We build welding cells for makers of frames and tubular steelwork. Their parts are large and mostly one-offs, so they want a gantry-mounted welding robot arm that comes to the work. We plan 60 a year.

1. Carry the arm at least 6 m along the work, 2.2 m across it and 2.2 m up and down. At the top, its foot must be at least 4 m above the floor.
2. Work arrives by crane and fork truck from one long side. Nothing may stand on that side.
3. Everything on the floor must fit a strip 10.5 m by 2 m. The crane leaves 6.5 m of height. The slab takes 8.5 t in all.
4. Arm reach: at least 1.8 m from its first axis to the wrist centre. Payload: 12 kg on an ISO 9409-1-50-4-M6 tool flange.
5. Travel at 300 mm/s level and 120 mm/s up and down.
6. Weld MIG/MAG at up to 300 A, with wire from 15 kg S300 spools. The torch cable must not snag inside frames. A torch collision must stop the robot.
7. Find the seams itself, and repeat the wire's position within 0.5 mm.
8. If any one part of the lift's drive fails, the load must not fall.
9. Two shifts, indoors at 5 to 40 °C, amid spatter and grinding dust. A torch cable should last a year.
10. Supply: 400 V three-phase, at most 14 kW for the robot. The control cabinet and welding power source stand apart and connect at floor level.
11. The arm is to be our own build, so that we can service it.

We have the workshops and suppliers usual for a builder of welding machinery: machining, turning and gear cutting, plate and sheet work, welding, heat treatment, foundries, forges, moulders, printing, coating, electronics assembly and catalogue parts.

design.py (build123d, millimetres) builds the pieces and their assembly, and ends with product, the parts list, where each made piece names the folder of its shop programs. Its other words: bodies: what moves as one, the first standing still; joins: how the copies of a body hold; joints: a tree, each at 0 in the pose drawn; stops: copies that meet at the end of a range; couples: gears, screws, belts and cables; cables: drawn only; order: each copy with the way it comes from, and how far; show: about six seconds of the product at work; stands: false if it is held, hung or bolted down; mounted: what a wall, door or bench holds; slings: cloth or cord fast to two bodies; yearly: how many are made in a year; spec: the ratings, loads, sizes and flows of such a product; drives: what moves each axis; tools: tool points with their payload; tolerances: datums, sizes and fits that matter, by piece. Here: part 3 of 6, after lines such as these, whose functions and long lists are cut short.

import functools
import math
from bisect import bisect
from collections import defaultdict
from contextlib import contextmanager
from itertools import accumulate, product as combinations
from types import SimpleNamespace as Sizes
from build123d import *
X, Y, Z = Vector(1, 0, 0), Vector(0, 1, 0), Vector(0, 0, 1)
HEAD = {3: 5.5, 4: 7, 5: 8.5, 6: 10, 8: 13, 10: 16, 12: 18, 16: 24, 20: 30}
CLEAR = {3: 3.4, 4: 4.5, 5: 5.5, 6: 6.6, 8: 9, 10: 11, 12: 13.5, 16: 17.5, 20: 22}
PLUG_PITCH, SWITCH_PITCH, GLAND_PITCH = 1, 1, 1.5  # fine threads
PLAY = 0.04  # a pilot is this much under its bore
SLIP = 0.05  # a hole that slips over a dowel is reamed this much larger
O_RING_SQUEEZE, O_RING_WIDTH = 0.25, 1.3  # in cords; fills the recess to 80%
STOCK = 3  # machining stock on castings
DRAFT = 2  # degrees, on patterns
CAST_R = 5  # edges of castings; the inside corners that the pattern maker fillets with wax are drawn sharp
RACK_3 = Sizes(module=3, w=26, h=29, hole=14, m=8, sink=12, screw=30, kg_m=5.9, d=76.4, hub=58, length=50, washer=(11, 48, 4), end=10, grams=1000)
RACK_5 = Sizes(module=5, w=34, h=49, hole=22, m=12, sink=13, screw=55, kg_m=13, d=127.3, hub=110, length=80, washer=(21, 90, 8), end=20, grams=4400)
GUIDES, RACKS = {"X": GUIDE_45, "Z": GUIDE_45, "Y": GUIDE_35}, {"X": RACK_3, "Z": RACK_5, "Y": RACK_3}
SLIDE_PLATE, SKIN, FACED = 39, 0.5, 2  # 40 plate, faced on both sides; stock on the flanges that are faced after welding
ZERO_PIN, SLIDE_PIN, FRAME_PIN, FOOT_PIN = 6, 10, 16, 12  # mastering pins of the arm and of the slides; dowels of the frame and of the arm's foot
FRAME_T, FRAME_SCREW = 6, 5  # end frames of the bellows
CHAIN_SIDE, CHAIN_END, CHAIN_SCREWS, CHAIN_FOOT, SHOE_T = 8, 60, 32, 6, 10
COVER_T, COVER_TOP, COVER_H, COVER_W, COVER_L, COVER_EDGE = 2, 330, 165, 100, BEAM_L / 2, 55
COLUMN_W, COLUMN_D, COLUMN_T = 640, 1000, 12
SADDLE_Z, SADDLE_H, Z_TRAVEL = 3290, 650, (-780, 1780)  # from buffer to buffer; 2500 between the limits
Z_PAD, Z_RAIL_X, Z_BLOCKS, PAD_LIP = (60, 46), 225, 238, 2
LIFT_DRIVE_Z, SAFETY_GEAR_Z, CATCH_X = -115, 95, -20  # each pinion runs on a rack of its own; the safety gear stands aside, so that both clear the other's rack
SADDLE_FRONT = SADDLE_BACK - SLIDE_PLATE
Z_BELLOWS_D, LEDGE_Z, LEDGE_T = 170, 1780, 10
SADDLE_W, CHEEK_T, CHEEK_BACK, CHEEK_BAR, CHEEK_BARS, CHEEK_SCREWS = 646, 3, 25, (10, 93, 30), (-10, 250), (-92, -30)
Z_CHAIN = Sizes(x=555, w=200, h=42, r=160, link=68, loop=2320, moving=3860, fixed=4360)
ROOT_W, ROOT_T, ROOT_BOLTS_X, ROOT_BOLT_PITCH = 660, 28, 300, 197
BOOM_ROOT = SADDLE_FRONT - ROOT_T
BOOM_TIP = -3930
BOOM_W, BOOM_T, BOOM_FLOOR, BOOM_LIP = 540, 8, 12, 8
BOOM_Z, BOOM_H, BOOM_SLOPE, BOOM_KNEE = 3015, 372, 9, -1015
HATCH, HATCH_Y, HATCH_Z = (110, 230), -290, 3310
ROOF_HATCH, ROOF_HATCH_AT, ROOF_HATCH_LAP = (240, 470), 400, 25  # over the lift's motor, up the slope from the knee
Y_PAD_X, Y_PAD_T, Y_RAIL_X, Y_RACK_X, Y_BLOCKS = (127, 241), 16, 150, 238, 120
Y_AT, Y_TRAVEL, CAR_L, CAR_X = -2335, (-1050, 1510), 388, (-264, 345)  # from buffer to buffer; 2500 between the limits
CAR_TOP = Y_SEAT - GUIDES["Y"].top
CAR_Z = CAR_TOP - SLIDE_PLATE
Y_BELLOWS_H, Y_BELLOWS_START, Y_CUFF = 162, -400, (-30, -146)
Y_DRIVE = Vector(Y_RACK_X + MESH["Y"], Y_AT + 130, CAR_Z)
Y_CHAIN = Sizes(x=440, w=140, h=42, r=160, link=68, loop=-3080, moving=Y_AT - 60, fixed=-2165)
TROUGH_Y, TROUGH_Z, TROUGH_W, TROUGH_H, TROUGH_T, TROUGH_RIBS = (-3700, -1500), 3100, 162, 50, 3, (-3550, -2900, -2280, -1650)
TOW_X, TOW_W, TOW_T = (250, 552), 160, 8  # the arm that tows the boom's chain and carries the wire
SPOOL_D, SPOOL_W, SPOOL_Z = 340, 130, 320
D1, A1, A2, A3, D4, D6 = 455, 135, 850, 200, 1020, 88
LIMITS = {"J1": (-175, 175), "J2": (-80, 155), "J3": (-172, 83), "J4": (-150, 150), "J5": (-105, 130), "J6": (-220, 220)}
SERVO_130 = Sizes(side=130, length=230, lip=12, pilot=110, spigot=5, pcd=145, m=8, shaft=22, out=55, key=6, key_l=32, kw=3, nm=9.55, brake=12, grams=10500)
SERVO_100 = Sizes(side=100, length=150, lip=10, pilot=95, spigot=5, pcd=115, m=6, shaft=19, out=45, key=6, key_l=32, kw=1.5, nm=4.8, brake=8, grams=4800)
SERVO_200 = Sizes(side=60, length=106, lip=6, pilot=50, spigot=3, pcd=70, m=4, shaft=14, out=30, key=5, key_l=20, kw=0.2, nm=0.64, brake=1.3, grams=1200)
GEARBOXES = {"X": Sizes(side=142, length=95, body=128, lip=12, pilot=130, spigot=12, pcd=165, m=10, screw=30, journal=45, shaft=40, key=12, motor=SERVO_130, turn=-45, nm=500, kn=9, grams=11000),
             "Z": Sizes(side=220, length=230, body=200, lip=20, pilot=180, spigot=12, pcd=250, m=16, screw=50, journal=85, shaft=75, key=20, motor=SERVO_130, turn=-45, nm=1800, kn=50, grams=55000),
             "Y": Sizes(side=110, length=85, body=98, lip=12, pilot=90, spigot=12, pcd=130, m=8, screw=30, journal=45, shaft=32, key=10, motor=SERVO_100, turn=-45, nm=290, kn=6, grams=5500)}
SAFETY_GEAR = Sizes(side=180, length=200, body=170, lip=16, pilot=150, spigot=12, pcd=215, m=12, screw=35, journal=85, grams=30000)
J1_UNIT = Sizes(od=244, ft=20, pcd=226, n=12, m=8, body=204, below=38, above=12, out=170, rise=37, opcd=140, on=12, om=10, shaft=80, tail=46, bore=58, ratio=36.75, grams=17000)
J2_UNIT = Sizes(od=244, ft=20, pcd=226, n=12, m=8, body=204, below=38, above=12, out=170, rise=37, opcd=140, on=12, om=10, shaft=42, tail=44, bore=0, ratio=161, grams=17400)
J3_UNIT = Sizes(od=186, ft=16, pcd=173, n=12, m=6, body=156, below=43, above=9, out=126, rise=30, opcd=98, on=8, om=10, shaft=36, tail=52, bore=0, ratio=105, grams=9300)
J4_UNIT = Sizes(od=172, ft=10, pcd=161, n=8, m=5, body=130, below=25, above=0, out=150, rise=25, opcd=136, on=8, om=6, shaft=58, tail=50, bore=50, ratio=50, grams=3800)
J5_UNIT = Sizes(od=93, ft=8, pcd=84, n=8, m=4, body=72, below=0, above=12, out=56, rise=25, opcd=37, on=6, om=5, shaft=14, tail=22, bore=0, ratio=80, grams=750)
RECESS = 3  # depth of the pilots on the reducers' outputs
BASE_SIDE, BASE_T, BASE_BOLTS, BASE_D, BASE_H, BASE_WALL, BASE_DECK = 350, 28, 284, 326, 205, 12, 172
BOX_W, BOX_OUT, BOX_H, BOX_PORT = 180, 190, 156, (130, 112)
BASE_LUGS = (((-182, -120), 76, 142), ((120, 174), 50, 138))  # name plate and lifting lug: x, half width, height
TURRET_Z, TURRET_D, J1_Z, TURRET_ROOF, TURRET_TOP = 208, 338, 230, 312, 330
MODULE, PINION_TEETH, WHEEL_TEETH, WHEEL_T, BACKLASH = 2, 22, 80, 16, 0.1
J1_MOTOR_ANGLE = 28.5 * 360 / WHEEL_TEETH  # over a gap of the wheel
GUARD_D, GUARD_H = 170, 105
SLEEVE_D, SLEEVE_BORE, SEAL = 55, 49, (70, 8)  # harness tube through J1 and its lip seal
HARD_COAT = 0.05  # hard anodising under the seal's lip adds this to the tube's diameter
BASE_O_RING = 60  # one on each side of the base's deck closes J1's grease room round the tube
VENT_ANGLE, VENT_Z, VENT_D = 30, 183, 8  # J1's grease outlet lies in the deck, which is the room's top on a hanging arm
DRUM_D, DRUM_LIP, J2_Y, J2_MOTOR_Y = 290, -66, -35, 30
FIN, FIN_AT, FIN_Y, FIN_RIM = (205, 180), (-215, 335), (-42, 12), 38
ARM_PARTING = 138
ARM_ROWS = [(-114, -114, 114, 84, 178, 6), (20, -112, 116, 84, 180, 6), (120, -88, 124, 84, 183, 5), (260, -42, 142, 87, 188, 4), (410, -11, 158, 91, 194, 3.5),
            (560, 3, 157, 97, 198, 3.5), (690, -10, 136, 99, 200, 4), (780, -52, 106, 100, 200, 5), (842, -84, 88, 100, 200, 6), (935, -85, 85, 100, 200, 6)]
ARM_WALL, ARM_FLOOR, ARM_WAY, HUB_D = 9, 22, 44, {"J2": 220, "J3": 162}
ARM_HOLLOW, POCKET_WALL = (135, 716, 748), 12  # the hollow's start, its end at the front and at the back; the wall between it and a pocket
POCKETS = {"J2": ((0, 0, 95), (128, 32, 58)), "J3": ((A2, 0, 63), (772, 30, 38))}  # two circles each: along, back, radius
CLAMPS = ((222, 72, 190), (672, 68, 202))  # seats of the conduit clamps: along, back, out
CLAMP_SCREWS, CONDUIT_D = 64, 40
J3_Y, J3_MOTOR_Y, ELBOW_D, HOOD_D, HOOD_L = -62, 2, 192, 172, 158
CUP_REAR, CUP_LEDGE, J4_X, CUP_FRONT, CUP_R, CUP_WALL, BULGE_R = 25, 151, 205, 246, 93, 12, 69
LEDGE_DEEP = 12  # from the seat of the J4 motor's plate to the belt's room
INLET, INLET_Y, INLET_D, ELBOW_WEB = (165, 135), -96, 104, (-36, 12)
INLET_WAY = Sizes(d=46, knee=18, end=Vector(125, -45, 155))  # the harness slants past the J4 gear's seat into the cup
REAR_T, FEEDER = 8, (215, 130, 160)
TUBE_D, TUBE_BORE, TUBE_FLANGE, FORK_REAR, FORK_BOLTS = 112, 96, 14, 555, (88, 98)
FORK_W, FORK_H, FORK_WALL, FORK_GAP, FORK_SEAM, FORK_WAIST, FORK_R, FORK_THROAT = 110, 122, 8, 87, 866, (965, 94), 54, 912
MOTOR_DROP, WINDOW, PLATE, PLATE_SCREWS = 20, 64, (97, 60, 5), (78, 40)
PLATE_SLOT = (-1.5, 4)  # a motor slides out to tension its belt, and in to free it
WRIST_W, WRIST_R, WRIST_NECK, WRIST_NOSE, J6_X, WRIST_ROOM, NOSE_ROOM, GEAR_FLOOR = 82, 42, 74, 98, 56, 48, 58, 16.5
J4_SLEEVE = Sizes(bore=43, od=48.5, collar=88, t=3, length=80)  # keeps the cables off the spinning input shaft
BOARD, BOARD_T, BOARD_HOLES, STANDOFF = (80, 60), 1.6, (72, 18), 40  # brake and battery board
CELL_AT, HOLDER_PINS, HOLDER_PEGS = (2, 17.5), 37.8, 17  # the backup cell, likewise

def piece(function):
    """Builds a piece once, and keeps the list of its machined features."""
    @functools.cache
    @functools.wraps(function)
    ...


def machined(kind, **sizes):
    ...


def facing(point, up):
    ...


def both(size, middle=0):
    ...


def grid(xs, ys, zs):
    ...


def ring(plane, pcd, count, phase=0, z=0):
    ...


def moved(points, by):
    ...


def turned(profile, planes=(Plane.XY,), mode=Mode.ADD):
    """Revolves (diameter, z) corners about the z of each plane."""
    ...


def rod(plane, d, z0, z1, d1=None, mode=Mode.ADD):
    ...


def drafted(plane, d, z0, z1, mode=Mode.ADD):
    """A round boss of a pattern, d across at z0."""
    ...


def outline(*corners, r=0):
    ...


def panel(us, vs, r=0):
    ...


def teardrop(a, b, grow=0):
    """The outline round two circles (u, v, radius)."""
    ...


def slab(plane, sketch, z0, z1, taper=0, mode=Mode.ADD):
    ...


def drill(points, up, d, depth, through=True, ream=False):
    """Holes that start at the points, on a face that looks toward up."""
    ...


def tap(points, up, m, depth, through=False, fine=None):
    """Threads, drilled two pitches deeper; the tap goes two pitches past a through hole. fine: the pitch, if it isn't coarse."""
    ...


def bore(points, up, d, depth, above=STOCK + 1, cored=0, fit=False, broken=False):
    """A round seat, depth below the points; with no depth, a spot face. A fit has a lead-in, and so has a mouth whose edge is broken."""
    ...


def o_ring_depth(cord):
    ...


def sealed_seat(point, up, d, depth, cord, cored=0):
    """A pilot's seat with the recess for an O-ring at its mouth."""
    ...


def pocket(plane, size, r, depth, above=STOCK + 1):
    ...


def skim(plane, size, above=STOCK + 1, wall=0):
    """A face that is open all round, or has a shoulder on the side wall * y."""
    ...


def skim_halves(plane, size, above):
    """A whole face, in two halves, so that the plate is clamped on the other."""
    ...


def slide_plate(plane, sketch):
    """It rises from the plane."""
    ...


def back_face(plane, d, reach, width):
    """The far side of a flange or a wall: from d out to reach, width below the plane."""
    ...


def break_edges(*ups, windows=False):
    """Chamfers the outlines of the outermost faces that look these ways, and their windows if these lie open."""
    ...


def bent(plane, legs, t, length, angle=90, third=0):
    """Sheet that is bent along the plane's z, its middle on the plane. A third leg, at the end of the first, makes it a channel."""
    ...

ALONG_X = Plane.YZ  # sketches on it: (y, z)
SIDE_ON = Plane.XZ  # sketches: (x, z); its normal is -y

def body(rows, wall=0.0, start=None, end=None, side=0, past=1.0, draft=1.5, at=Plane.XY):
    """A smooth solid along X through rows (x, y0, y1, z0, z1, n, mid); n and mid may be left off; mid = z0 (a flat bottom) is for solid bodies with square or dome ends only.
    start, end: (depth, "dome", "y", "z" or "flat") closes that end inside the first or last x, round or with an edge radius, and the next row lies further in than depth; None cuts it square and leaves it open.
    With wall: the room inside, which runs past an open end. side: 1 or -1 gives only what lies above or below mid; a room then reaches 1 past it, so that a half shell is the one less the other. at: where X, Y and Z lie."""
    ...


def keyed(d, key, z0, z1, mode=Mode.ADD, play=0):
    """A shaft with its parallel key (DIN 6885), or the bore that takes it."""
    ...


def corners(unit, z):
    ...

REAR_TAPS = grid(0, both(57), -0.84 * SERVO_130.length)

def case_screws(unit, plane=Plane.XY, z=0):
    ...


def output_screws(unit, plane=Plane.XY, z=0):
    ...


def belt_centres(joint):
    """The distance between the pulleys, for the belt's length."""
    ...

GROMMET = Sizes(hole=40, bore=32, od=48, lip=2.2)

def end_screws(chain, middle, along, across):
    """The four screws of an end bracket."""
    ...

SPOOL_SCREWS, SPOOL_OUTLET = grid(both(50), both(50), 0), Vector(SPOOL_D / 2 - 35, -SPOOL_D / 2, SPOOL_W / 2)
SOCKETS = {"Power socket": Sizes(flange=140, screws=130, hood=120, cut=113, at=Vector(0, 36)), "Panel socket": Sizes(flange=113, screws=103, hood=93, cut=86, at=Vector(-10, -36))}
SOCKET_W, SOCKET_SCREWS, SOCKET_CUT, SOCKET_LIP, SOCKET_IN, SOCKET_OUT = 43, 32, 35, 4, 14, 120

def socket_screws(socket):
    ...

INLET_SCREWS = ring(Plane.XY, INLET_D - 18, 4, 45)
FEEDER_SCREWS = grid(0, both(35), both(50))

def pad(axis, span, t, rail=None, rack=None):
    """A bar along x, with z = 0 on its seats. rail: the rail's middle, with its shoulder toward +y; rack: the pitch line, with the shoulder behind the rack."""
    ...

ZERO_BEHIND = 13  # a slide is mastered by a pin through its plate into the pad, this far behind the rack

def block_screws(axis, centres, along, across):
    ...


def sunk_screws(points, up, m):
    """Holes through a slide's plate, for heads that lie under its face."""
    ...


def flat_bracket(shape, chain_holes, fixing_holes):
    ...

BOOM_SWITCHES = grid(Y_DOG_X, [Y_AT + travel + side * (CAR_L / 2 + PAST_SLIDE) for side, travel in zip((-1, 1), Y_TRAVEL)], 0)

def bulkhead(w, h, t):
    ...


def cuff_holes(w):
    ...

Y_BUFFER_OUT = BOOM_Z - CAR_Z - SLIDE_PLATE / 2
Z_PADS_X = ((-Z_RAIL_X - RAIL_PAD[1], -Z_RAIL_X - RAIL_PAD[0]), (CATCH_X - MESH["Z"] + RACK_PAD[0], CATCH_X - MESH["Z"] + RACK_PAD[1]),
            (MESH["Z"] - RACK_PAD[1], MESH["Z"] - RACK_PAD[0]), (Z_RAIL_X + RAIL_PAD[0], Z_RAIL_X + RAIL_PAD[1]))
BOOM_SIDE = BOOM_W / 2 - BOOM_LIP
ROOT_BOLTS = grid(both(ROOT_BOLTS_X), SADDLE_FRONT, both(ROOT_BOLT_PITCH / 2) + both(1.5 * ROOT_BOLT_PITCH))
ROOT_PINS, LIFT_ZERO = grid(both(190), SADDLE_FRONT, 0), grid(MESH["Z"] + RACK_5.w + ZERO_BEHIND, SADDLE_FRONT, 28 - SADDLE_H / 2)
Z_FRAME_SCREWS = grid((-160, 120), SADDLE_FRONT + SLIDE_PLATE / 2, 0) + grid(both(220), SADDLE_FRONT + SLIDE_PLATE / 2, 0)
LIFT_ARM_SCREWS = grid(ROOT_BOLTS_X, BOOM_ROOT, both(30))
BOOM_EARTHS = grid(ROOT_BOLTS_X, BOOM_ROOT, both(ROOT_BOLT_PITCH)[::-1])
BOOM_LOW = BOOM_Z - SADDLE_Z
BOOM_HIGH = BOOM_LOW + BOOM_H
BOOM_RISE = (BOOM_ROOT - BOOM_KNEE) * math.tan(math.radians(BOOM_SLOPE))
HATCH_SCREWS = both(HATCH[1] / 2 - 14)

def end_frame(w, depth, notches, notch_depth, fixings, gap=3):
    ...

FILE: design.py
@piece
def make_saddle_frame():
    return end_frame(COLUMN_W, Z_BELLOWS_D, [(x0 - 6, x1 + (6 if x1 < 0 else 4)) for x0, x1 in Z_PADS_X], Z_PAD[1] + RACK_5.h + 3, Z_FRAME_SCREWS)


@piece
def make_root_flange():
    with BuildPart() as flange:
        with BuildSketch(SIDE_ON.offset(-SADDLE_FRONT - FACED)):
            Rectangle(ROOT_W, SADDLE_H)
            half = GEARBOXES["Z"].side / 2 + 10  # the lift's drive and its safety gear stand through it
            add(panel(both(half), (LIFT_DRIVE_Z - half, SAFETY_GEAR_Z + SAFETY_GEAR.side / 2 + 10), 25), mode=Mode.SUBTRACT)
        extrude(amount=ROOT_T + FACED)
        skim_halves(facing(Y * SADDLE_FRONT, Y), (ROOT_W, SADDLE_H), FACED)
        drill(moved(ROOT_BOLTS, -Y * ROOT_T), -Y, CLEAR[16], ROOT_T)
        drill(ROOT_PINS, Y, FRAME_PIN, ROOT_T, ream=True)
        drill(LIFT_ZERO, Y, CLEAR[12], ROOT_T)
        tap(LIFT_ARM_SCREWS + BOOM_EARTHS, -Y, 8, 18)
        break_edges(Y, -Y)
    return flange.part


Z_SHOE_SCREWS = end_screws(Z_CHAIN, (Z_CHAIN.x, BOOM_ROOT, Z_CHAIN.moving - CHAIN_END / 2 - SADDLE_Z), Z, X)


@piece
def make_lift_chain_arm():
    top, far = Z_CHAIN.moving - SADDLE_Z, Z_CHAIN.x + Z_CHAIN.w / 2
    shape = outline((ROOT_BOLTS_X - 18, -55), (400, -55), (450, top - 200), (far, top - 80), (far, top), (ROOT_W / 2 + 6, top), (ROOT_W / 2 + 6, 55), (ROOT_BOLTS_X - 18, 55), r=8)
    return flat_bracket(shape, [(p.X, p.Z) for p in Z_SHOE_SCREWS], [(p.X, p.Z) for p in LIFT_ARM_SCREWS])


@piece
def make_boom_floor():
    with BuildPart() as floor:
        with BuildSketch():
            add(panel(both(BOOM_W / 2), (BOOM_TIP, BOOM_ROOT)))
        extrude(amount=BOOM_FLOOR)
        tap(BOOM_SWITCHES, -Z, 12, BOOM_FLOOR, True, SWITCH_PITCH)
        break_edges(Z, -Z)
    return floor.part


@piece
def make_boom_side():
    low, hatch_z = BOOM_LOW + BOOM_FLOOR, HATCH_Z - SADDLE_Z
    with BuildPart() as side:
        with BuildSketch(ALONG_X):
            add(outline((BOOM_ROOT, low), (BOOM_ROOT, BOOM_HIGH + BOOM_RISE), (BOOM_KNEE, BOOM_HIGH), (BOOM_TIP, BOOM_HIGH), (BOOM_TIP, low)))
            with Locations((HATCH_Y, hatch_z)):
                SlotOverall(HATCH[1] - 56, HATCH[0] - 26, 90, mode=Mode.SUBTRACT)
        extrude(amount=BOOM_T)
        tap(grid(BOOM_T, HATCH_Y, [hatch_z + z for z in HATCH_SCREWS]), X, 4, BOOM_T, True)
    return side.part


UP_ROOF = Y.rotate(Axis.X, BOOM_SLOPE)
ROOF_SEAT = Plane(UP_ROOF * ROOF_HATCH_AT, X, X.cross(UP_ROOF)).offset(BOOM_T)
ROOF_SCREWS = grid(both((ROOF_HATCH[0] + ROOF_HATCH_LAP) / 2), (*both(ROOF_HATCH[1] / 2 - 10), 0), 0)


@piece
def make_boom_roof():
    with BuildPart() as roof:
        bent(Plane(Vector(), -Y, -X), (BOOM_KNEE - BOOM_TIP, (BOOM_ROOT - BOOM_KNEE) / math.cos(math.radians(BOOM_SLOPE))), BOOM_T, BOOM_W, BOOM_SLOPE)
        machined("window", plane=ROOF_SEAT, size=ROOF_HATCH, r=50)
        slab(ROOF_SEAT, panel(*(both(v / 2) for v in ROOF_HATCH), 50), -BOOM_T - 1, 1, mode=Mode.SUBTRACT)
        tap([ROOF_SEAT.from_local_coords(p) for p in ROOF_SCREWS], ROOF_SEAT.z_dir, 6, BOOM_T, True)
        break_edges(X, -X)
    return roof.part


@piece
def make_roof_cover():
    with BuildPart() as cover:
        with BuildSketch():
            RectangleRounded(*(v + 2 * ROOF_HATCH_LAP for v in ROOF_HATCH), 15)
            with Locations(*ROOF_SCREWS):
                Circle(3.75, mode=Mode.SUBTRACT)
        extrude(amount=COVER_T)
        break_edges(Z)
    return cover.part


@piece
def make_boom_bulkhead():
    return bulkhead(2 * (BOOM_SIDE - BOOM_T), BOOM_H - BOOM_FLOOR, BOOM_T)


@piece
def make_boom_tip():
    with BuildPart() as tip_plate:  # also ends the outer bellows
        with BuildSketch():
            add(panel(both(BOOM_W / 2 + 10), (-Y_BELLOWS_H, BOOM_H + BOOM_T + 10), 10))
            cuff_holes(BOOM_W)
        extrude(amount=FRAME_T)
        break_edges(Z, -Z)
    return tip_plate.part


@piece
def make_boom_frame():
    return end_frame(BOOM_W, Y_BELLOWS_H, [], 0, [], 0)


@piece
def make_boom_pad():
    return pad("Y", Y_PAD_X, Y_PAD_T, Y_RAIL_X, Y_RACK_X)


@piece
def make_hatch_cover(cable_way=0):
    with BuildPart() as cover:
        with BuildSketch(ALONG_X):
            SlotOverall(HATCH[1], HATCH[0], 90)
            with Locations(*[(0, z) for z in HATCH_SCREWS]):
                Circle(CLEAR[4] / 2, mode=Mode.SUBTRACT)
            if cable_way:
                Circle(cable_way / 2, mode=Mode.SUBTRACT)
        extrude(amount=COVER_T)
    return cover.part


def make_cable_hatch():
    return make_hatch_cover(GROMMET.hole)


# ======== Y carriage: its origin is the middle of the arm's foot
CAR_SCREWS = block_screws("Y", grid(both(Y_RAIL_X), both(Y_BLOCKS), 0), Y, X)
BASE_BOLT_POINTS = grid(both(BASE_BOLTS / 2), both(BASE_BOLTS / 2), 0)
BASE_PINS = [Vector(side * 160, -side * 60, 0) for side in (-1, 1)]  # in the frame of the base
CAR_PINS = [Vector(p.Y, p.X) for p in BASE_PINS]
CAR_DRIVE = Plane.XY.shift_origin((Y_DRIVE.X, Y_DRIVE.Y - Y_AT, 0))
Y_FRAME_SCREWS = [(x, -Y_BUFFER_OUT) for x in both(85) + both(220)]
CAR_SIDE_SCREWS = both(CAR_L / 2 - 35)
CAR_ARM_Y = Y_CHAIN.moving - CHAIN_END / 2 - Y_AT
STARTER = 50  # flame-cut, and milled out
CAR_EARTHS = grid(CAR_X[1] - 25, (15, 55), SLIDE_PLATE)
TOW_SCREWS = grid((TOW_X[0] + 20, CAR_X[1] - 20), both(TOW_W / 2 - 25), 0)


@piece
def make_y_carriage():
    box = GEARBOXES["Y"]
    with BuildSketch() as plan:
        add(panel(CAR_X, both(CAR_L / 2)))
        with Locations(CAR_DRIVE.origin):
            Circle(STARTER / 2, mode=Mode.SUBTRACT)
    with BuildPart() as plate:
        slide_plate(Plane.XY, plan.sketch)
        sunk_screws(CAR_SCREWS, -Z, GUIDES["Y"].block_m)
        bore([CAR_DRIVE.origin], -Z, box.pilot - 2 * STOCK, SLIDE_PLATE + 0.5, 1, STARTER)
        bore([CAR_DRIVE.origin], -Z, box.pilot, box.spigot + 1, 1, box.pilot - 2 * STOCK, True)
        tap(BASE_BOLT_POINTS, -Z, 16, SLIDE_PLATE, True)
        drill(CAR_PINS, -Z, FOOT_PIN, 24, False, True)
        drill(grid(RACK_3.w + ZERO_BEHIND - Y_RACK_X, 0, 0), -Z, SLIDE_PIN, SLIDE_PLATE, ream=True)
        tap(ring(CAR_DRIVE, box.pcd, 4, 45), -Z, box.m, 22)
        drill(moved(TOW_SCREWS, Y * CAR_ARM_Y), -Z, CLEAR[8], SLIDE_PLATE)
        tap(CAR_EARTHS, Z, 8, 18)
        for side in (-1, 1):
            tap([Vector(x, side * CAR_L / 2, SLIDE_PLATE / 2) for x, _ in Y_FRAME_SCREWS], Y * side, 6, 14)
        tap(grid(CAR_X[0], CAR_SIDE_SCREWS, SLIDE_PLATE / 2), -X, 5, 14)
        break_edges(Z, -Z)
    return plate.part


@piece
def make_carriage_frame():
    return end_frame(BOOM_W, Y_BELLOWS_H, [(Y_PAD_X[0] - 4, Y_PAD_X[1] + 3), (-Y_PAD_X[1] - 3, 4 - Y_PAD_X[0])], Y_PAD_T + GUIDES["Y"].h + 3, Y_FRAME_SCREWS)


@piece
def make_carriage_skirt():
    with BuildPart() as skirt:
        with BuildSketch(ALONG_X):
            add(panel(both(CAR_L / 2), (3, BOOM_Z - CAR_Z - 4)))
            with Locations(*[(y, SLIDE_PLATE / 2) for y in CAR_SIDE_SCREWS]):
                Circle(CLEAR[5] / 2, mode=Mode.SUBTRACT)
        extrude(amount=-CHEEK_T)
        break_edges(X, -X)
    return skirt.part


TOW_H = TROUGH_Z + TROUGH_T + 2 * Y_CHAIN.r + Y_CHAIN.h + SHOE_T + TOW_T - CAR_TOP
Y_SHOE_SCREWS = end_screws(Y_CHAIN, (Y_CHAIN.x, 0, TOW_H), Y, X)
SPOOL_SEAT = facing((TOW_X[1], 0, SPOOL_Z), X)


@piece
def make_y_chain_arm():
    with BuildPart() as arm:  # reaches round the trough to the chain's upper run; z = 0 on the carriage
        bent(Plane((TOW_X[1], 0, 0), Z, -Y), (TOW_H, TOW_X[1] - TOW_X[0]), TOW_T, TOW_W, third=TOW_X[1] - Y_CHAIN.x + Y_CHAIN.w / 2)
        drill(Y_SHOE_SCREWS, Z, CLEAR[6], TOW_T)
        drill([SPOOL_SEAT.from_local_coords(p) for p in SPOOL_SCREWS], X, CLEAR[8], TOW_T)
        tap(TOW_SCREWS, -Z, 8, TOW_T, True)
        break_edges(Y, -Y)
    return arm.part


# ======== Arm. Each casting is its pattern's body less its cores, then machined
PRINT = 40  # core prints stand out this far
J1_SEAT = facing((0, 0, J1_Z), -Z)
J2_SEAT = facing((A1, J2_Y, D1), -Y)
J3_SEAT = facing((0, J3_Y, 0), -Y)
J4_SEAT = facing((J4_X, 0, A3), X)
J5_SEAT = facing((D4, -FORK_W / 2 - J5_UNIT.ft, 0), Y)
J6_SEAT = facing((J6_X, 0, 0), X)
TOOL = Plane((D6, 0, 0), -Z, X)
J1_FACE = J1_Z - J1_UNIT.rise
BOX_FACE = Plane((0, BOX_OUT, 78), X, Y)
PLATE_SIZE = (BOX_PORT[0] + 36, BOX_PORT[1] + 30)
PLATE_FIXINGS = grid(both(PLATE_SIZE[0] / 2 - 8), both(PLATE_SIZE[1] / 2 - 8), 0)
SLEEVE_SCREWS = ring(Plane.XY, 76, 3, 0, BASE_DECK)
ZERO_SCREWS = grid(both(11), 0, 0)
ZERO_BLOCK, ZERO_OUT = (42, 28, 20), 13  # the mastering pin lies across a block, this far from its seat
MASTER = {"J1": 0, "J2": 90, "J3": -70, "J4": 0, "J5": 0, "J6": 90}  # here a pin goes through both sides of the joint
J1_STOP_R, J1_LUG = 180, (30, 150, 204)  # the stop screw's circle; width, foot and top of the lug that its head meets
J1_NOSE, J1_NOTCH = (11, 195), (24, 30)  # width and foot of the lug's nose; the notch that is milled on each side of it
STOP_R, STOP_SLEEVE, STOP_LUG, STOP_PAST = {"J2": 133, "J3": 118}, (HEAD[10], 26, 10), 28, 1  # rubber sleeves on screw heads meet a cast lug, this far past the range
J2_LUG, J3_PINS = 15, (0, 43)  # degrees toward the upper arm's back


def on_barrel(angle, z, r):
    out = X.rotate(Axis.Z, angle)
    return Plane(out * r + Z * z, Z.cross(out), out)


def local(plane, points):
    return [plane.from_local_coords(p) for p in points]


def stop_gap(joint):
    """The angle from a stop's sleeve to its lug, at the end of the range."""
    return STOP_PAST + 2 * math.degrees(math.asin((STOP_SLEEVE[1] + STOP_LUG) / 4 / STOP_R[joint]))


def with_draft(d, height):
    return d + 2 * height * math.tan(math.radians(DRAFT))


BASE_ZERO, WAIST_ZERO = on_barrel(-141, 160, BASE_D / 2 - 3), on_barrel(-141 + 90 - MASTER["J1"], 234, BASE_D / 2 - 3)
BASE_BLANKS = (on_barrel(-160, 160, BASE_D / 2 - 4), on_barrel(152, 160, BASE_D / 2 - 4))  # threads for lifting eyes
BASE_VENT = on_barrel(VENT_ANGLE, VENT_Z, BASE_D / 2 - 4)


def boss(plane, shape, z0, z1, r=CAST_R, draft=DRAFT):
    """Stands on a pattern, with draft and a rounded top. shape: a sketch, or a diameter."""
    with BuildPart() as lump:
        slab(plane, Face(Wire.make_circle(shape / 2)) if isinstance(shape, int) else shape, z0, z1, draft)
        fillet(lump.faces().sort_by(Axis(plane.origin, plane.z_dir))[-1].edges(), r)
    add(lump.part)


def poured(shape, cores):
    add(shape)
    add(cores, mode=Mode.SUBTRACT)


def zero_seat(plane, through=False):
    pocket(plane, (ZERO_BLOCK[0] + 8, ZERO_BLOCK[1] + 8), 6.5, 0, 10)
    tap(local(plane, ZERO_SCREWS), plane.z_dir, 5, 16 if through else 12, through)


@functools.cache
def base_body():
    with BuildPart() as shape:
        boss(Plane.XY, panel(both(BASE_SIDE / 2), both(BASE_SIDE / 2), 22), -STOCK, BASE_T + 2, 3)
        rod(Plane.XY, BASE_D + 8, 0, BASE_H + STOCK, BASE_D - 2)
        turned([(0, BASE_T), (BASE_D + 15, BASE_T), (BASE_D + 5, BASE_T + 12), (0, BASE_T + 12)])
        boss(Plane.XY, panel(both(BOX_W / 2), (0, BOX_OUT + 5.5), 12), -STOCK, BOX_H, draft=1.5)
        for xs, half, height in BASE_LUGS:
            boss(Plane.XY, panel(xs, both(half), 14), -STOCK, height)
        boss(Plane.XY, panel(both(J1_LUG[0] / 2), (BASE_D / 2 - 12, BOX_OUT - 1), 5), *J1_LUG[1:], 2)
        rod(Plane.XY, BASE_D - 34, J1_FACE + RECESS + STOCK, BASE_H + STOCK, BASE_D - 28, Mode.SUBTRACT)
    return shape.part


@functools.cache
def base_cores():
    inside = BASE_D - 2 * BASE_WALL
    with BuildPart() as core:
        turned([(0, -PRINT), (inside - 4, -PRINT), (inside, -STOCK), (inside - 6, BASE_DECK - 18), (inside - 36, BASE_DECK - STOCK), (48, BASE_DECK - STOCK), (44, J1_FACE + PRINT), (0, J1_FACE + PRINT)])
        for z in (-PRINT, BOX_H - BASE_WALL):
            slab(Plane.XY, panel(both(BOX_W / 2 - BASE_WALL - 2), (0, BOX_OUT - BASE_WALL), 10), -STOCK, z, DRAFT)
    return [core.part]


@piece
def make_base():
    gland, sink = BASE_O_RING + 2 * O_RING_WIDTH * CORD, o_ring_depth(CORD)
    with BuildPart() as base:
        poured(base_body(), base_cores())
        skim(facing((0, 10, 0), -Z), (BASE_SIDE + 20, BASE_SIDE + 40), 6)
        bore([Z * BASE_DECK], -Z, J1_UNIT.opcd + 24, 0, cored=44)
        bore([Z * BASE_DECK], -Z, gland, sink, 1, 44)
        drill(BASE_BOLT_POINTS, -Z, CLEAR[16], BASE_T + 3)
        drill(BASE_PINS, -Z, FOOT_PIN + SLIP, 20, False, True)
        tap(SLEEVE_SCREWS, -Z, 5, 11)
        skim(facing(Z * BASE_H, Z), (BASE_D, BASE_D))
        bore([Z * (J1_FACE + RECESS)], Z, J1_UNIT.body + 10, 0, cored=44)
        bore([Z * (J1_FACE + RECESS)], Z, J1_UNIT.out, RECESS, 1, 44, True)
        bore([Z * J1_FACE], Z, gland, sink, 1, 44)
        bore([Z * (J1_FACE - sink)], Z, SLEEVE_D, J1_FACE - BASE_DECK - sink, 1, 44, True)
        bore([Z * (J1_FACE - sink)], Z, J1_UNIT.bore, J1_FACE - sink - VENT_Z, 1, 44)  # leads the gap round the harness tube on to the grease outlet
        for x in both((J1_NOSE[0] + J1_NOTCH[0]) / 2):
            pocket(facing((x, J1_STOP_R + 3, J1_LUG[2]), Z), J1_NOTCH, 7, J1_LUG[2] - J1_NOSE[1], 2)
        drill(output_screws(J1_UNIT, J1_SEAT), Z, CLEAR[10], J1_FACE - BASE_DECK)
        bore(moved(BASE_BOLT_POINTS, Z * BASE_T), Z, 30, 0)
        skim(BOX_FACE, (BOX_W + 4, 2 * BOX_FACE.origin.Z + 8), 6)
        pocket(BOX_FACE, BOX_PORT, 11, 20, 1)
        tap(local(BOX_FACE, PLATE_FIXINGS), Y, 5, 9)
        zero_seat(BASE_ZERO)
        for seat in BASE_BLANKS:
            bore([seat.origin], seat.z_dir, 22, 0, 8)
            tap([seat.origin], seat.z_dir, 12, 23, True)
        bore([BASE_VENT.origin], BASE_VENT.z_dir, 22, 0, 8)
        tap([BASE_VENT.origin], BASE_VENT.z_dir, 10, 10, fine=PLUG_PITCH)
        drill([BASE_VENT.origin], BASE_VENT.z_dir, VENT_D, (BASE_D - SLEEVE_D) / 2 - 4)
    return base.part


@piece
def make_harness_sleeve():
    top, d = TURRET_TOP + 6 - BASE_DECK, SLEEVE_D - PLAY - HARD_COAT
    with BuildPart() as sleeve:  # keeps the harness off the spinning input shaft
        turned([(SLEEVE_BORE, -6), (90, -6), (90, 0), (d, 0), (d, top - 1), (d - 2, top), (SLEEVE_BORE, top)])
        drill(moved(SLEEVE_SCREWS, -Z * (BASE_DECK + 6)), -Z, CLEAR[5], 6)
    return sleeve.part


PANEL_T = 8
PANEL_EARTH = Vector(60, -36, PANEL_T)
BOARD_CORNERS = grid(both(BOARD_HOLES[0] / 2), both(BOARD_HOLES[1] / 2), 0)


@piece
def make_connector_plate():
    with BuildPart() as plate:
        with BuildSketch():
            RectangleRounded(*PLATE_SIZE, 6)
            for socket in SOCKETS.values():
                with Locations(socket.at):
                    RectangleRounded(socket.cut, SOCKET_CUT, 3, mode=Mode.SUBTRACT)
        extrude(amount=PANEL_T)
        drill(moved(PLATE_FIXINGS, Z * PANEL_T), Z, CLEAR[5], PANEL_T)
        drill(moved(BOARD_CORNERS, Z * PANEL_T), Z, CLEAR[3], PANEL_T)
        tap([p + socket.at + Z * PANEL_T for socket in SOCKETS.values() for p in socket_screws(socket)], Z, 4, PANEL_T, True)
        tap([PANEL_EARTH], Z, 8, PANEL_T, True)
    return plate.part


@piece
def make_brake_board():
    with BuildPart() as board:
        with BuildSketch():
            Rectangle(*BOARD)
            with Locations(*BOARD_CORNERS, *grid(both(HOLDER_PEGS / 2, CELL_AT[0]), -CELL_AT[1], 0)):
                Circle(1.6, mode=Mode.SUBTRACT)
        extrude(amount=BOARD_T)
    return board.part


@piece
def make_zero_block():
    with BuildPart() as mark:
        slab(Plane.XY, panel(both(ZERO_BLOCK[0] / 2), both(ZERO_BLOCK[1] / 2), 3), 0, ZERO_BLOCK[2])
        drill(moved(ZERO_SCREWS, Z * ZERO_BLOCK[2]), Z, CLEAR[5], ZERO_BLOCK[2])
        drill(grid(0, ZERO_BLOCK[1] / 2, ZERO_OUT), Y, ZERO_PIN, ZERO_BLOCK[1], ream=True)  # the block is screwed tight with the pin in, when the arm is calibrated
    return mark.part


GEAR_CENTRES = MODULE * (PINION_TEETH + WHEEL_TEETH) / 2
J1_WAY = X.rotate(Axis.Z, J1_MOTOR_ANGLE)
J1_MOTOR = Plane(J1_WAY * GEAR_CENTRES + Z * TURRET_TOP, -J1_WAY, -Z)
J2_MOTOR = Plane((A1, J2_MOTOR_Y, D1), Z, -Y)
J2_PAD = facing(J2_MOTOR.origin, Y)
TURRET_ZERO = Plane((A1 + DRUM_D / 2 - 6, -48, D1), Z, X)
J1_STOP = Vector(J1_STOP_R, 0, TURRET_Z)
J2_STOPS = [Vector(A1, DRUM_LIP, D1) + (Z * STOP_R["J2"]).rotate(Axis.Y, end + side * stop_gap("J2") - J2_LUG) for side, end in zip((-1, 1), LIMITS["J2"])]
J1_PLUGS = [Vector(-72, -30, TURRET_TOP), Vector(-44, -64, TURRET_TOP)]
J2_PLUGS = ring(J2_PAD, 166, 2)
CORD, THIN_CORD = 2, 1.5  # of the O-rings that close the grease rooms; the thin one fits under the 100 flange
J2_WALL = J2_MOTOR_Y - J2_Y - J2_UNIT.below - 4


def from_parting(sketch, y0, y1, window=None):
    """A web of a pattern that is parted at y = 0."""
    with BuildPart() as web:
        for y in (y0, y1):
            slab(SIDE_ON, sketch, 0, -y, DRAFT)
            if window:
                slab(SIDE_ON, window, 0, -y, -DRAFT, Mode.SUBTRACT)
        fillet([edge for face in web.faces().filter_by(Axis.Y) for edge in face.edges()], CAST_R)
    add(web.part)


@functools.cache
def turret_body():
    top, drum, c = TURRET_TOP + 5, facing((A1, 0, D1), Y), J1_MOTOR.origin
    with BuildPart() as shape:
        turned([(0, TURRET_Z - 2), (TURRET_D, TURRET_Z - 2), (TURRET_D, 246), (TURRET_D - 14, 256), (276, 280), (232, 320), (204, top), (0, top)])
        pad = outline((c.X - 98, -40), (c.X - 90, c.Y + 40), (c.X - 40, c.Y + 90), (c.X + 40, c.Y + 90), (c.X + 90, c.Y + 40), (c.X + 98, -40), r=20)
        slab(Plane.XY, pad & panel(both(200), (0, 200)), 250, top)
        slab(ALONG_X, outline((-200, top - 3.6), (0, top), (200, top - 3.6), (200, top + 1), (-200, top + 1)), -200, 200, mode=Mode.SUBTRACT)  # draft
        drafted(drum, DRUM_D, 0, DRUM_LIP - STOCK)
        boss(drum, DRUM_D, 0, 22, 2 * CAST_R)
        boss(drum, 204, 20, J2_MOTOR_Y + STOCK, CAST_R)
        from_parting(outline((42, 290), (42, 380), (250, 385), (166, 250), (110, 250), r=10), -50, 18)
        from_parting(panel((TURRET_D / 2 - 30, J1_STOP_R + 18), (TURRET_Z - 4, 250), 8), -16, 16)  # holds the J1 stop screw
        window = panel(both(FIN[0] / 2 - FIN_RIM - 6, FIN_AT[0] - 12), both(FIN[1] / 2 - FIN_RIM, FIN_AT[1]), 44)
        from_parting(panel(both(FIN[0] / 2, FIN_AT[0]), both(FIN[1] / 2, FIN_AT[1]), 70), *FIN_Y, window)  # the fin that guides the harness
    return shape.part


@functools.cache
def turret_cores():
    raw, low = J1_UNIT.body - 2 * STOCK, J1_Z + J1_UNIT.below
    with BuildPart() as waist:
        turned([(0, TURRET_Z - PRINT), (TURRET_D - 26, TURRET_Z - PRINT), (TURRET_D - 26, J1_Z - 8), (TURRET_D - 36, J1_Z - STOCK), (raw, J1_Z - STOCK), (raw, low + 2), (180, low + 12), (180, TURRET_ROOF),
                (52, TURRET_ROOF), (52, TURRET_TOP + 22), (0, TURRET_TOP + 22)])
        rod(facing(J1_WAY * GEAR_CENTRES, Z), 100, low + 2, TURRET_ROOF)
    with BuildPart() as shoulder:
        lip, floor = J2_Y - DRUM_LIP + STOCK, -J2_UNIT.below - 1
        turned([(0, lip + PRINT), (J2_UNIT.od - 8, lip + PRINT), (J2_UNIT.od - 4, lip), (J2_UNIT.od - 4, STOCK), (raw, STOCK), (raw, floor), (104, floor), (104, -68), (100, -68 - PRINT), (0, -68 - PRINT)], [J2_SEAT])
    return [waist.part, shoulder.part]

@piece
def make_turret():
    lip = J2_SEAT.offset(J2_Y - DRUM_LIP)
    with BuildPart() as turret:
        poured(turret_body(), turret_cores())
        skim(facing((15, 0, TURRET_Z), -Z), (TURRET_D + 34, TURRET_D + 2), 6)
        tap([J1_STOP], -Z, 12, 28)
        bore([J1_SEAT.origin], -Z, J1_UNIT.od + 6, 0, cored=190)
        sealed_seat(J1_SEAT.origin, -Z, J1_UNIT.body, J1_UNIT.below + 2, CORD, 190)
        tap(case_screws(J1_UNIT, J1_SEAT), -Z, J1_UNIT.m, 18)
        bore([Z * TURRET_ROOF], -Z, SEAL[0], SEAL[1] + 2, 1, 50, True)
        bore([Z * (TURRET_ROOF + SEAL[1] + 2)], -Z, SLEEVE_D + 3, 15, 1, 50)
        pocket(Plane(J1_MOTOR.origin, J1_WAY, Z), (SERVO_130.side + 4,) * 2, 11, 0, 6)
        sealed_seat(J1_MOTOR.origin, Z, SERVO_130.pilot, TURRET_TOP - TURRET_ROOF + 1, CORD)
        tap(ring(J1_MOTOR, SERVO_130.pcd, 4, 45), Z, 8, TURRET_TOP - TURRET_ROOF, True)
        tap(moved(J1_PLUGS, Z * (TURRET_ROOF - TURRET_TOP)), -Z, 10, TURRET_TOP - TURRET_ROOF + 5, True, PLUG_PITCH)
        bore(J1_PLUGS, Z, 18, 0, 6)
        bore([lip.origin], -Y, DRUM_D + 2, 0, 24, 230)
        bore([lip.origin], -Y, J2_UNIT.od + 2, J2_Y - DRUM_LIP, 1, 190)
        sealed_seat(J2_SEAT.origin, -Y, J2_UNIT.body, J2_UNIT.below + 4, CORD, 100)
        tap(case_screws(J2_UNIT, J2_SEAT), -Y, J2_UNIT.m, 18)
        bore([J2_PAD.origin - Y * J2_WALL], -Y, SERVO_130.pilot, J2_WALL + STOCK + 1, 1, 100, True)
        back_face(facing(J2_PAD.origin, -Y), 0, 188, STOCK + 1)
        back_face(facing(J2_PAD.origin - Y * o_ring_depth(CORD), -Y), 0, SERVO_130.pilot + 2 * O_RING_WIDTH * CORD, STOCK + 1)
        tap(ring(J2_PAD, SERVO_130.pcd, 4, 45, -J2_WALL), -Y, 8, J2_WALL, True)
        tap(moved(J2_PLUGS, -Y * J2_WALL), -Y, 10, J2_WALL, True, PLUG_PITCH)
        tap(J2_STOPS, -Y, 10, 23)
        zero_seat(TURRET_ZERO)
        pocket(Plane(WAIST_ZERO.from_local_coords((0, TURRET_Z - WAIST_ZERO.origin.Z, 15)), WAIST_ZERO.x_dir, -Z), (ZERO_BLOCK[0] + 24, 30), 11, 52, 1)
        tap(local(WAIST_ZERO, ZERO_SCREWS), WAIST_ZERO.z_dir, 5, 12)
    return turret.part


@piece
def make_encoder_guard():
    with BuildPart() as guard:  # z = 0 on the J1 motor's rear shoulder
        turned([(GUARD_D - 6, 44), (GUARD_D, 44), (GUARD_D, 56), (GUARD_D - 50, GUARD_H - 10), (GUARD_D - 76, GUARD_H), (0, GUARD_H), (0, GUARD_H - 3), (GUARD_D - 78, GUARD_H - 3),
                (GUARD_D - 54, GUARD_H - 12), (GUARD_D - 6, 55)])
        posts = [facing((p.X, p.Y, 0), Z) for p in REAR_TAPS]
        turned([(0, 0), (15, 0), (15, GUARD_H - 13), (0, GUARD_H - 13)], posts)
        turned([(0, 0), (CLEAR[5], 0), (CLEAR[5], 6), (10, 6), (10, GUARD_H), (0, GUARD_H)], posts, Mode.SUBTRACT)
    return guard.part


def involute_teeth(teeth):
    """A spur gear's outline, with a tooth on +x."""
    pitch = MODULE * teeth / 2
    base, root, top = pitch * math.cos(math.radians(20)), pitch - 1.25 * MODULE, pitch + MODULE
    inv = lambda r: math.sqrt(max(r * r / base ** 2 - 1, 0)) - math.acos(min(base / r, 1))
    half = lambda r: (math.pi * MODULE / 2 - BACKLASH) / (2 * pitch) + inv(pitch) - inv(r)
    start = max(base, root)
    edges = []
    for k in range(teeth):
        at = lambda r, side, step=0: Vector(r, 0).rotate(Axis.Z, 360 * (k + step) / teeth + math.degrees(side * half(r)))
        edges += [Edge.make_three_point_arc(at(r0, side), at((start + top) / 2, side), at(r1, side)) for r0, r1, side in ((start, top, -1), (top, start, 1))]
        edges += [Edge.make_line(at(top, -1), at(top, 1)), Edge.make_line(at(root, 1), at(root, -1, 1))]
        edges += [Edge.make_line(at(root, side), at(start, side)) for side in (-1, 1) if start > root]
    return Face(Wire(edges))


WHEEL_Z = J1_Z + J1_UNIT.tail


@piece
def make_j1_wheel():
    with BuildPart() as wheel:  # z = 0 on the end of the reducer's input shaft
        slab(Plane.XY, involute_teeth(WHEEL_TEETH), -RECESS, WHEEL_T - RECESS)
        rod(Plane.XY, J1_UNIT.shaft, -RECESS, 0, mode=Mode.SUBTRACT)
        rod(Plane.XY, J1_UNIT.bore, 0, WHEEL_T, mode=Mode.SUBTRACT)
        drill(ring(Plane.XY, 69, 6, 0, WHEEL_T - RECESS), Z, CLEAR[5], WHEEL_T - RECESS)
    return wheel.part


PINION_HUB, PINION_FACE, PINION_OVER, PINION_BOSS = 20, 17, 2, 38
PINION_SCREW = Vector(0, PINION_BOSS / 2, -PINION_FACE - PINION_HUB / 2)


@piece
def make_j1_pinion():
    with BuildPart() as pinion:  # z = 0 at the end of the motor's shaft
        slab(Plane.XY, involute_teeth(PINION_TEETH), -PINION_FACE, PINION_OVER)
        rod(Plane.XY, PINION_BOSS, -PINION_FACE - PINION_HUB, -PINION_FACE)
        keyed(SERVO_130.shaft, SERVO_130.key, -40, 3, Mode.SUBTRACT)
        tap([PINION_SCREW], Y, 6, 9, True)
    return pinion.part


# The upper arm lies along x, with y toward its back and z outward
ARM_SEATS = {"J2": (facing((0, 0, -J2_Y), Z), J2_UNIT), "J3": (facing((A2, 0, -J3_Y), Z), J3_UNIT)}
ARM = [(*r, ARM_PARTING) for r in ARM_ROWS]
RELIEF = (64, 5)  # in the middle of each hub, round the holes that hold it on the machine
ARM_TOOLING = [ring(seat, 30, 3, 0, unit.rise + RELIEF[1]) for seat, unit in ARM_SEATS.values()]


ELBOW_ZERO = Plane((4 - ELBOW_D / 2, -44, 0), Z, -X)


def round_hub(joint, r, back, z):
    """On the upper arm, r from a joint and turned from the arm's line toward its back."""
    p = (X * r).rotate(Axis.Z, back)
    return Vector(p.X if joint == "J2" else A2 - p.X, p.Y, z)


J2_STOP_LUG = round_hub("J2", STOP_R["J2"], J2_LUG, STOP_SLEEVE[2] - DRUM_LIP)
J3_STOPS = [round_hub("J3", STOP_R["J3"], back, 98) for back in J3_PINS]
ARM_ZEROS = [round_hub("J2", TURRET_ZERO.origin.X - A1 + ZERO_OUT, MASTER["J2"] - 90, 84), round_hub("J3", ZERO_OUT - ELBOW_ZERO.origin.X, MASTER["J3"] + 90, 100)]


@functools.cache
def upper_arm_body():
    with BuildPart() as shape:
        add(body(ARM, start=(114, "z"), end=(85, "z"), draft=DRAFT))
        for joint, (seat, unit) in ARM_SEATS.items():
            drafted(seat, HUB_D[joint], unit.rise + 38, unit.rise - RECESS - STOCK)
            drafted(seat, RELIEF[0], unit.rise - RECESS - STOCK, unit.rise + RELIEF[1], Mode.SUBTRACT)
        drafted(facing(J2_STOP_LUG, Z), with_draft(STOP_LUG, 12), 12, 2 - STOP_SLEEVE[2])
        for point in J3_STOPS:
            drafted(facing(point, Z), 30, 16, -STOCK)
        for x, y, z in CLAMPS:
            slab(Plane.XY, panel(both(22, x), both(CLAMP_SCREWS / 2 + 14, y), 12), z - 26, z + STOCK, DRAFT)
    return shape.part


@functools.cache
def upper_arm_cores():
    room = [(*r[:4], r[4] - ARM_WALL * (k not in (3, 4)), min(r[5], 4), r[6]) for k, r in enumerate(ARM[1:8])]  # thicker under the clamps
    (root, front, back), middle = ARM_HOLLOW, POCKETS["J3"][1][1]
    with BuildSketch() as plan:  # it reaches round both pockets, so that no heavy place is left between them and the skin
        add(outline((root, -200), (front, -200), (front, middle), (back, middle), (back, 200), (root, 200)))
        for circles in POCKETS.values():
            add(teardrop(*circles, POCKET_WALL), mode=Mode.SUBTRACT)
        fillet(plan.vertices().filter_by(lambda v: round(v.X, 3) in (root, back)), CAST_R)
    with BuildPart() as core:
        add(body(room, ARM_WALL, draft=DRAFT))
        slab(Plane.XY, plan.sketch, 0, 205, mode=Mode.INTERSECT)
        for joint, (seat, unit) in ARM_SEATS.items():
            floor = seat.origin.Z + unit.rise + ARM_FLOOR + STOCK
            slab(Plane.XY, teardrop(*POCKETS[joint]), 205, floor, DRAFT)
            slab(Plane.XY, teardrop(*POCKETS[joint]), 205, 205 + PRINT, DRAFT)
            drafted(seat, RELIEF[0], unit.rise + ARM_FLOOR + STOCK, unit.rise + ARM_FLOOR - RELIEF[1])
        for start, end in (((125, 30, 135), (270, 52, 135)), ((772, 30, 150), (650, 68, 146))):  # cable ways
            rod(facing(start, (Vector(end) - Vector(start)).normalized()), ARM_WAY, 0, math.dist(start, end))
    return [core.part]


def clamp_screws(seat):
    return grid(seat[0], both(CLAMP_SCREWS / 2, seat[1]), seat[2])


@piece
def make_upper_arm():
    with BuildPart() as arm:
        poured(upper_arm_body(), upper_arm_cores())
        for joint, (seat, unit) in ARM_SEATS.items():
            rim, floor = (seat.offset(unit.rise + z).origin for z in (-RECESS, ARM_FLOOR))
            bore([rim], -Z, HUB_D[joint] + 2, 0, cored=RELIEF[0])
            bore([rim], -Z, unit.out, RECESS, 1, RELIEF[0], True)
            bore([floor], Z, unit.opcd + 20, 0, cored=RELIEF[0])
            drill(output_screws(unit, seat, ARM_FLOOR), Z, CLEAR[unit.om], ARM_FLOOR)
        for point in J3_STOPS:
            bore([point], -Z, 32, 0)
        tap(J3_STOPS, -Z, 10, 23)
        for point in ARM_ZEROS:
            drill([point], -Z, ZERO_PIN, 8, False, True)
        for points in ARM_TOOLING:
            drill(points, -Z, CLEAR[6], ARM_FLOOR - 2 * RELIEF[1])
        for seat in CLAMPS:
            pocket(Plane.XY.offset(seat[2]).shift_origin(seat), (52, CLAMP_SCREWS + 36), 11, 0)
            tap(clamp_screws(seat), Z, 6, 11)
    return arm.part


J4_CENTRES = belt_centres("J4")
J4_MOTOR = Plane((CUP_LEDGE - PLATE[2], J4_CENTRES, A3), Y, X)
J3_MOTOR = Plane((0, J3_MOTOR_Y, 0), -X, -Y)
J3_PAD = facing(J3_MOTOR.origin, Y)
INLET_SEAT = facing((INLET[0], INLET_Y, INLET[1]), -Y)
INLET_KNEE = INLET_SEAT.offset(-INLET_WAY.knee).origin
INLET_SLANT = INLET_WAY.end - INLET_KNEE
MOTOR_PLATE_SCREWS = grid(both(PLATE_SCREWS[0] / 2), both(PLATE_SCREWS[1] / 2), 0)
LEDGE_SCREWS = local(J4_MOTOR.offset(PLATE[2]), MOTOR_PLATE_SCREWS)
ELBOW_TOOLING = [Vector(x, ELBOW_WEB[1], z) for x, z in ((128, 80), (50, 98))]  # hold it on the machine, and later the ties of the harness
J3_LUG = [(X * STOP_R["J3"]).rotate(Axis.Z, end + side * stop_gap("J3") - 90 - back) for side, end, back in zip((-1, 1), LIMITS["J3"], J3_PINS[::-1])]  # its two ends: x, z
J4_ZERO_X = CUP_FRONT - 9
HOOD_SCREWS = ring(Plane.XY, 152, 3, 60)
J3_PLUGS = ring(J3_PAD, 134, 2, 90)
REAR_SCREWS = ring(facing((CUP_REAR, 0, A3), X), 2 * CUP_R - CUP_WALL, 4, 90)[:3] + [Vector(CUP_REAR, J4_CENTRES + 36, A3 + z) for z in both(52)]


def cup_outline(grow=0):
    return teardrop((0, A3, CUP_R), (J4_CENTRES, A3, BULGE_R), grow)


@functools.cache
def elbow_body():
    drum, axis = facing(Vector(), Y), facing((0, 0, A3), X)
    with BuildPart() as shape:
        slab(ALONG_X, cup_outline(), CUP_REAR - STOCK, 200)
        slab(Plane.XY, outline((197, -100), (191, 190), (201, 190), (201, -100)), 0, 2 * A3, mode=Mode.SUBTRACT)  # draft
        fillet(shape.faces().sort_by(Axis.X)[-1].edges(), 10)
        turned([(0, 150), (2 * CUP_R - 1, 150), (2 * CUP_R + 4, 190), (2 * CUP_R + 4, CUP_FRONT - 12), (2 * CUP_R - 1, CUP_FRONT + STOCK), (0, CUP_FRONT + STOCK)], [axis])
        for y in (J3_Y - STOCK, J3_MOTOR_Y + STOCK):
            drafted(drum, ELBOW_D, 0, y)
        from_parting(outline((18, 60), (42, 165), (188, 140), (92, -15), r=10), *ELBOW_WEB)
        lug = with_draft(STOP_LUG, J3_STOPS[0].Z - STOP_SLEEVE[2]) / 2
        for inward, y in ((1, INLET_Y), (0.86, J3_Y + 3)):  # the lug for the stops, and its root on the drum
            from_parting(teardrop(*[(inward * p.X, inward * p.Y, lug) for p in J3_LUG]), y, ELBOW_WEB[1] - 2 / inward)
        drafted(facing((INLET[0], 0, INLET[1]), Y), INLET_D + 8, 0, INLET_Y - STOCK)
    return shape.part


@functools.cache
def elbow_cores():
    with BuildPart() as cup:
        slab(ALONG_X, cup_outline(-CUP_WALL), CUP_REAR - PRINT, CUP_LEDGE + 2)
        turned([(0, -2), (20, -2), (16, STOCK), (0, STOCK)], [facing(p, -X) for p in LEDGE_SCREWS], Mode.SUBTRACT)  # bosses for the motor's plate
        turned([(0, -70), (J4_UNIT.body - 6, -70), (J4_UNIT.body - 6, STOCK), (J4_UNIT.od - 4, STOCK), (J4_UNIT.od - 4, CUP_FRONT + PRINT - J4_X), (0, CUP_FRONT + PRINT - J4_X)], [J4_SEAT])
        slab(ALONG_X, teardrop((0, A3, J4_UNIT.body / 2 - STOCK - 2), (J4_CENTRES, A3, BULGE_R - CUP_WALL - 1)), CUP_LEDGE + LEDGE_DEEP, 182)  # the belt's room, cored out to the wall
        rod(J4_MOTOR, 46, -10, 20)
        rod(INLET_SEAT, INLET_WAY.d, -INLET_WAY.knee, PRINT)
        with Locations(INLET_KNEE):
            Sphere(INLET_WAY.d / 2 + 1)
        rod(facing(INLET_KNEE, INLET_SLANT.normalized()), INLET_WAY.d, 0, INLET_SLANT.length + CUP_WALL)
    with BuildPart() as joint:
        raw, floor = J3_UNIT.body - 2 * STOCK, -J3_UNIT.below
        turned([(0, PRINT), (raw - 4, PRINT), (raw, STOCK), (raw, floor), (89, floor), (89, -67), (85, -67 - PRINT), (0, -67 - PRINT)], [J3_SEAT])
    return [cup.part, joint.part]


@piece
def make_elbow():
    with BuildPart() as elbow:
        poured(elbow_body(), elbow_cores())
        drill(ELBOW_TOOLING, Y, CLEAR[6], ELBOW_WEB[1] - ELBOW_WEB[0])
        bore([J3_SEAT.origin], -Y, ELBOW_D, 0, cored=140)
        sealed_seat(J3_SEAT.origin, -Y, J3_UNIT.body, J3_UNIT.below + 3, CORD, 84)
        tap(case_screws(J3_UNIT, J3_SEAT), -Y, J3_UNIT.m, 16)
        bore([INLET_SEAT.origin], -Y, INLET_D + 4, 0, 6, INLET_WAY.d - 2 * STOCK)
        tap(local(INLET_SEAT, INLET_SCREWS), -Y, 6, 13)
        bore([J3_PAD.origin], Y, HOOD_D + 6, 0, 12, 84)
        sealed_seat(J3_PAD.origin, Y, SERVO_100.pilot, 19, THIN_CORD, 84)
        tap(ring(J3_PAD, SERVO_100.pcd, 4, 45), Y, 6, 18, True)
        tap(J3_PLUGS, Y, 10, 18, True, PLUG_PITCH)
        tap(local(J3_PAD, HOOD_SCREWS), Y, 4, 10)
        bore([Vector(CUP_FRONT, 0, A3)], X, 2 * CUP_R + 6, 0, 6, 160)
        bore([Vector(CUP_FRONT, 0, A3)], X, J4_UNIT.od + 2, CUP_FRONT - J4_X, 1, 120)
        bore([J4_SEAT.origin], X, J4_UNIT.body, J4_UNIT.below + 1, 1, 120, True)
        tap(case_screws(J4_UNIT, J4_SEAT), X, J4_UNIT.m, 12)
        skim(facing((CUP_REAR, 43, A3), -X), (280, 2 * CUP_R + 2), 7)
        bore(LEDGE_SCREWS, -X, 20, 0)
        tap(LEDGE_SCREWS, -X, 4, LEDGE_DEEP, True)
        tap(REAR_SCREWS, -X, 5, 14)
        zero_seat(ELBOW_ZERO, True)
        drill(grid(J4_ZERO_X, 0, A3 + CUP_R + 2), Z, ZERO_PIN, 9, ream=True)
    return elbow.part


@piece
def make_motor_hood():
    r = HOOD_D / 2
    with BuildPart() as hood:  # z = 0 on the elbow; open toward the forearm
        rod(Plane.XY, HOOD_D, 0, HOOD_L)
        fillet(hood.edges().sort_by(Axis.Z)[-1], 24)
        turned([(0, 0), (HOOD_D - 6, 0), (HOOD_D - 6, HOOD_L - 22), (HOOD_D - 18, HOOD_L - 9), (HOOD_D - 44, HOOD_L - 3), (0, HOOD_L - 3)], mode=Mode.SUBTRACT)
        turned([(0, 0), (16, 0), (16, HOOD_L - 22), (0, HOOD_L - 22)], [facing(p, Z) for p in HOOD_SCREWS])
        turned([(0, 0), (CLEAR[4], 0), (CLEAR[4], 4), (9, 4), (9, HOOD_L), (0, HOOD_L)], [facing(p, Z) for p in HOOD_SCREWS], Mode.SUBTRACT)
        slab(ALONG_X.rotated((0, 0, -12)), panel(both(48), (16, 150), 26), r - 26, r + 1, mode=Mode.SUBTRACT)
    return hood.part


@piece
def make_motor_plate():
    with BuildPart() as plate:  # slides in its slots to tension the belt
        with BuildSketch():
            with Locations((sum(PLATE_SLOT) / 2, 0)):
                RectangleRounded(*PLATE[:2], 11)
                with Locations(*MOTOR_PLATE_SCREWS):
                    SlotCenterToCenter(PLATE_SLOT[1] - PLATE_SLOT[0], CLEAR[4], mode=Mode.SUBTRACT)
            Circle(SERVO_200.pilot / 2 + 0.1, mode=Mode.SUBTRACT)
        extrude(amount=PLATE[2])
        tap(corners(SERVO_200, PLATE[2]), Z, 4, PLATE[2], True)
    return plate.part


@piece
def make_elbow_cover():
    with BuildPart() as cover:  # carries the wire feeder
        with BuildSketch(ALONG_X):
            add(cup_outline(1))
            with Locations((0, A3)):
                Circle(20, mode=Mode.SUBTRACT)
        extrude(amount=-REAR_T)
        drill(moved(REAR_SCREWS, -X * CUP_REAR), X, CLEAR[5], REAR_T)
        drill(moved(FEEDER_SCREWS, Z * A3), X, CLEAR[6], REAR_T)
    return cover.part


# The forearm's pieces lie along the J4 axis, with x = 0 over J3
J4_OUT = facing((J4_X, 0, 0), X)
TUBE_ROOT = J4_X + J4_UNIT.rise
FORK_SCREWS = grid(FORK_REAR, both(FORK_BOLTS[0] / 2), both(FORK_BOLTS[1] / 2))
FORK_DOWELS = grid(FORK_REAR, 0, both(49))
FORK_WAY, SLIP_HOLE = 72, 6 + SLIP  # the dowels are pressed into the tube, and the fork slips over them


@functools.cache
def forearm_tube_body():
    heads = TUBE_ROOT + TUBE_FLANGE + 2
    with BuildPart() as shape:
        turned([(0, TUBE_ROOT - RECESS - STOCK), (J4_UNIT.out + 16, TUBE_ROOT - RECESS - STOCK), (J4_UNIT.out + 16, heads), (TUBE_D + 12, heads), (TUBE_D + 12, heads + 2), (TUBE_D + 10, heads + 14), (TUBE_D + 3, heads + 36),
                (TUBE_D, heads + 70), (TUBE_D, FORK_REAR), (0, FORK_REAR)], [ALONG_X])
        w, h = FORK_W / 2 + 1, FORK_H / 2
        slab(ALONG_X, outline((0, h + 1), (w, h - 1), (w, 1 - h), (0, -h - 1), (-w, 1 - h), (-w, h - 1), r=8), FORK_REAR - TUBE_FLANGE - 2, FORK_REAR + STOCK)
    return shape.part


@functools.cache
def forearm_tube_cores():
    with BuildPart() as core:
        turned([(0, TUBE_ROOT - PRINT), (80, TUBE_ROOT - PRINT), (80, TUBE_ROOT + 10), (TUBE_BORE, TUBE_ROOT + 40), (TUBE_BORE, FORK_REAR - 44), (FORK_WAY, FORK_REAR - 18), (FORK_WAY, FORK_REAR + PRINT), (0, FORK_REAR + PRINT)], [ALONG_X])
    return [core.part]


@piece
def make_forearm_tube():
    with BuildPart() as tube:
        poured(forearm_tube_body(), forearm_tube_cores())
        skim(facing(X * (TUBE_ROOT - RECESS), -X), (J4_UNIT.out + 18,) * 2, 6)
        bore([X * (TUBE_ROOT - RECESS)], -X, J4_UNIT.out, RECESS, 1, 76, True)
        bore([X * TUBE_ROOT], -X, J4_SLEEVE.collar + 0.2, J4_SLEEVE.t + 0.1, 1, 76)
        back_face(facing(X * (TUBE_ROOT + TUBE_FLANGE), -X), TUBE_D + 12, J4_UNIT.out + 18, 4)
        drill(output_screws(J4_UNIT, J4_OUT), -X, CLEAR[6], TUBE_FLANGE)
        skim(facing(X * FORK_REAR, X), (FORK_W + 4, FORK_H + 4), 5)
        back_face(facing(X * (FORK_REAR - TUBE_FLANGE), X), TUBE_D, 166, 4)
        drill(FORK_SCREWS, X, CLEAR[6], TUBE_FLANGE)
        drill(FORK_DOWELS, X, 6, 10, False, True)
        drill(grid(J4_ZERO_X, 0, J4_UNIT.out / 2 + 8), Z, ZERO_PIN, 7, False, True)
    return tube.part
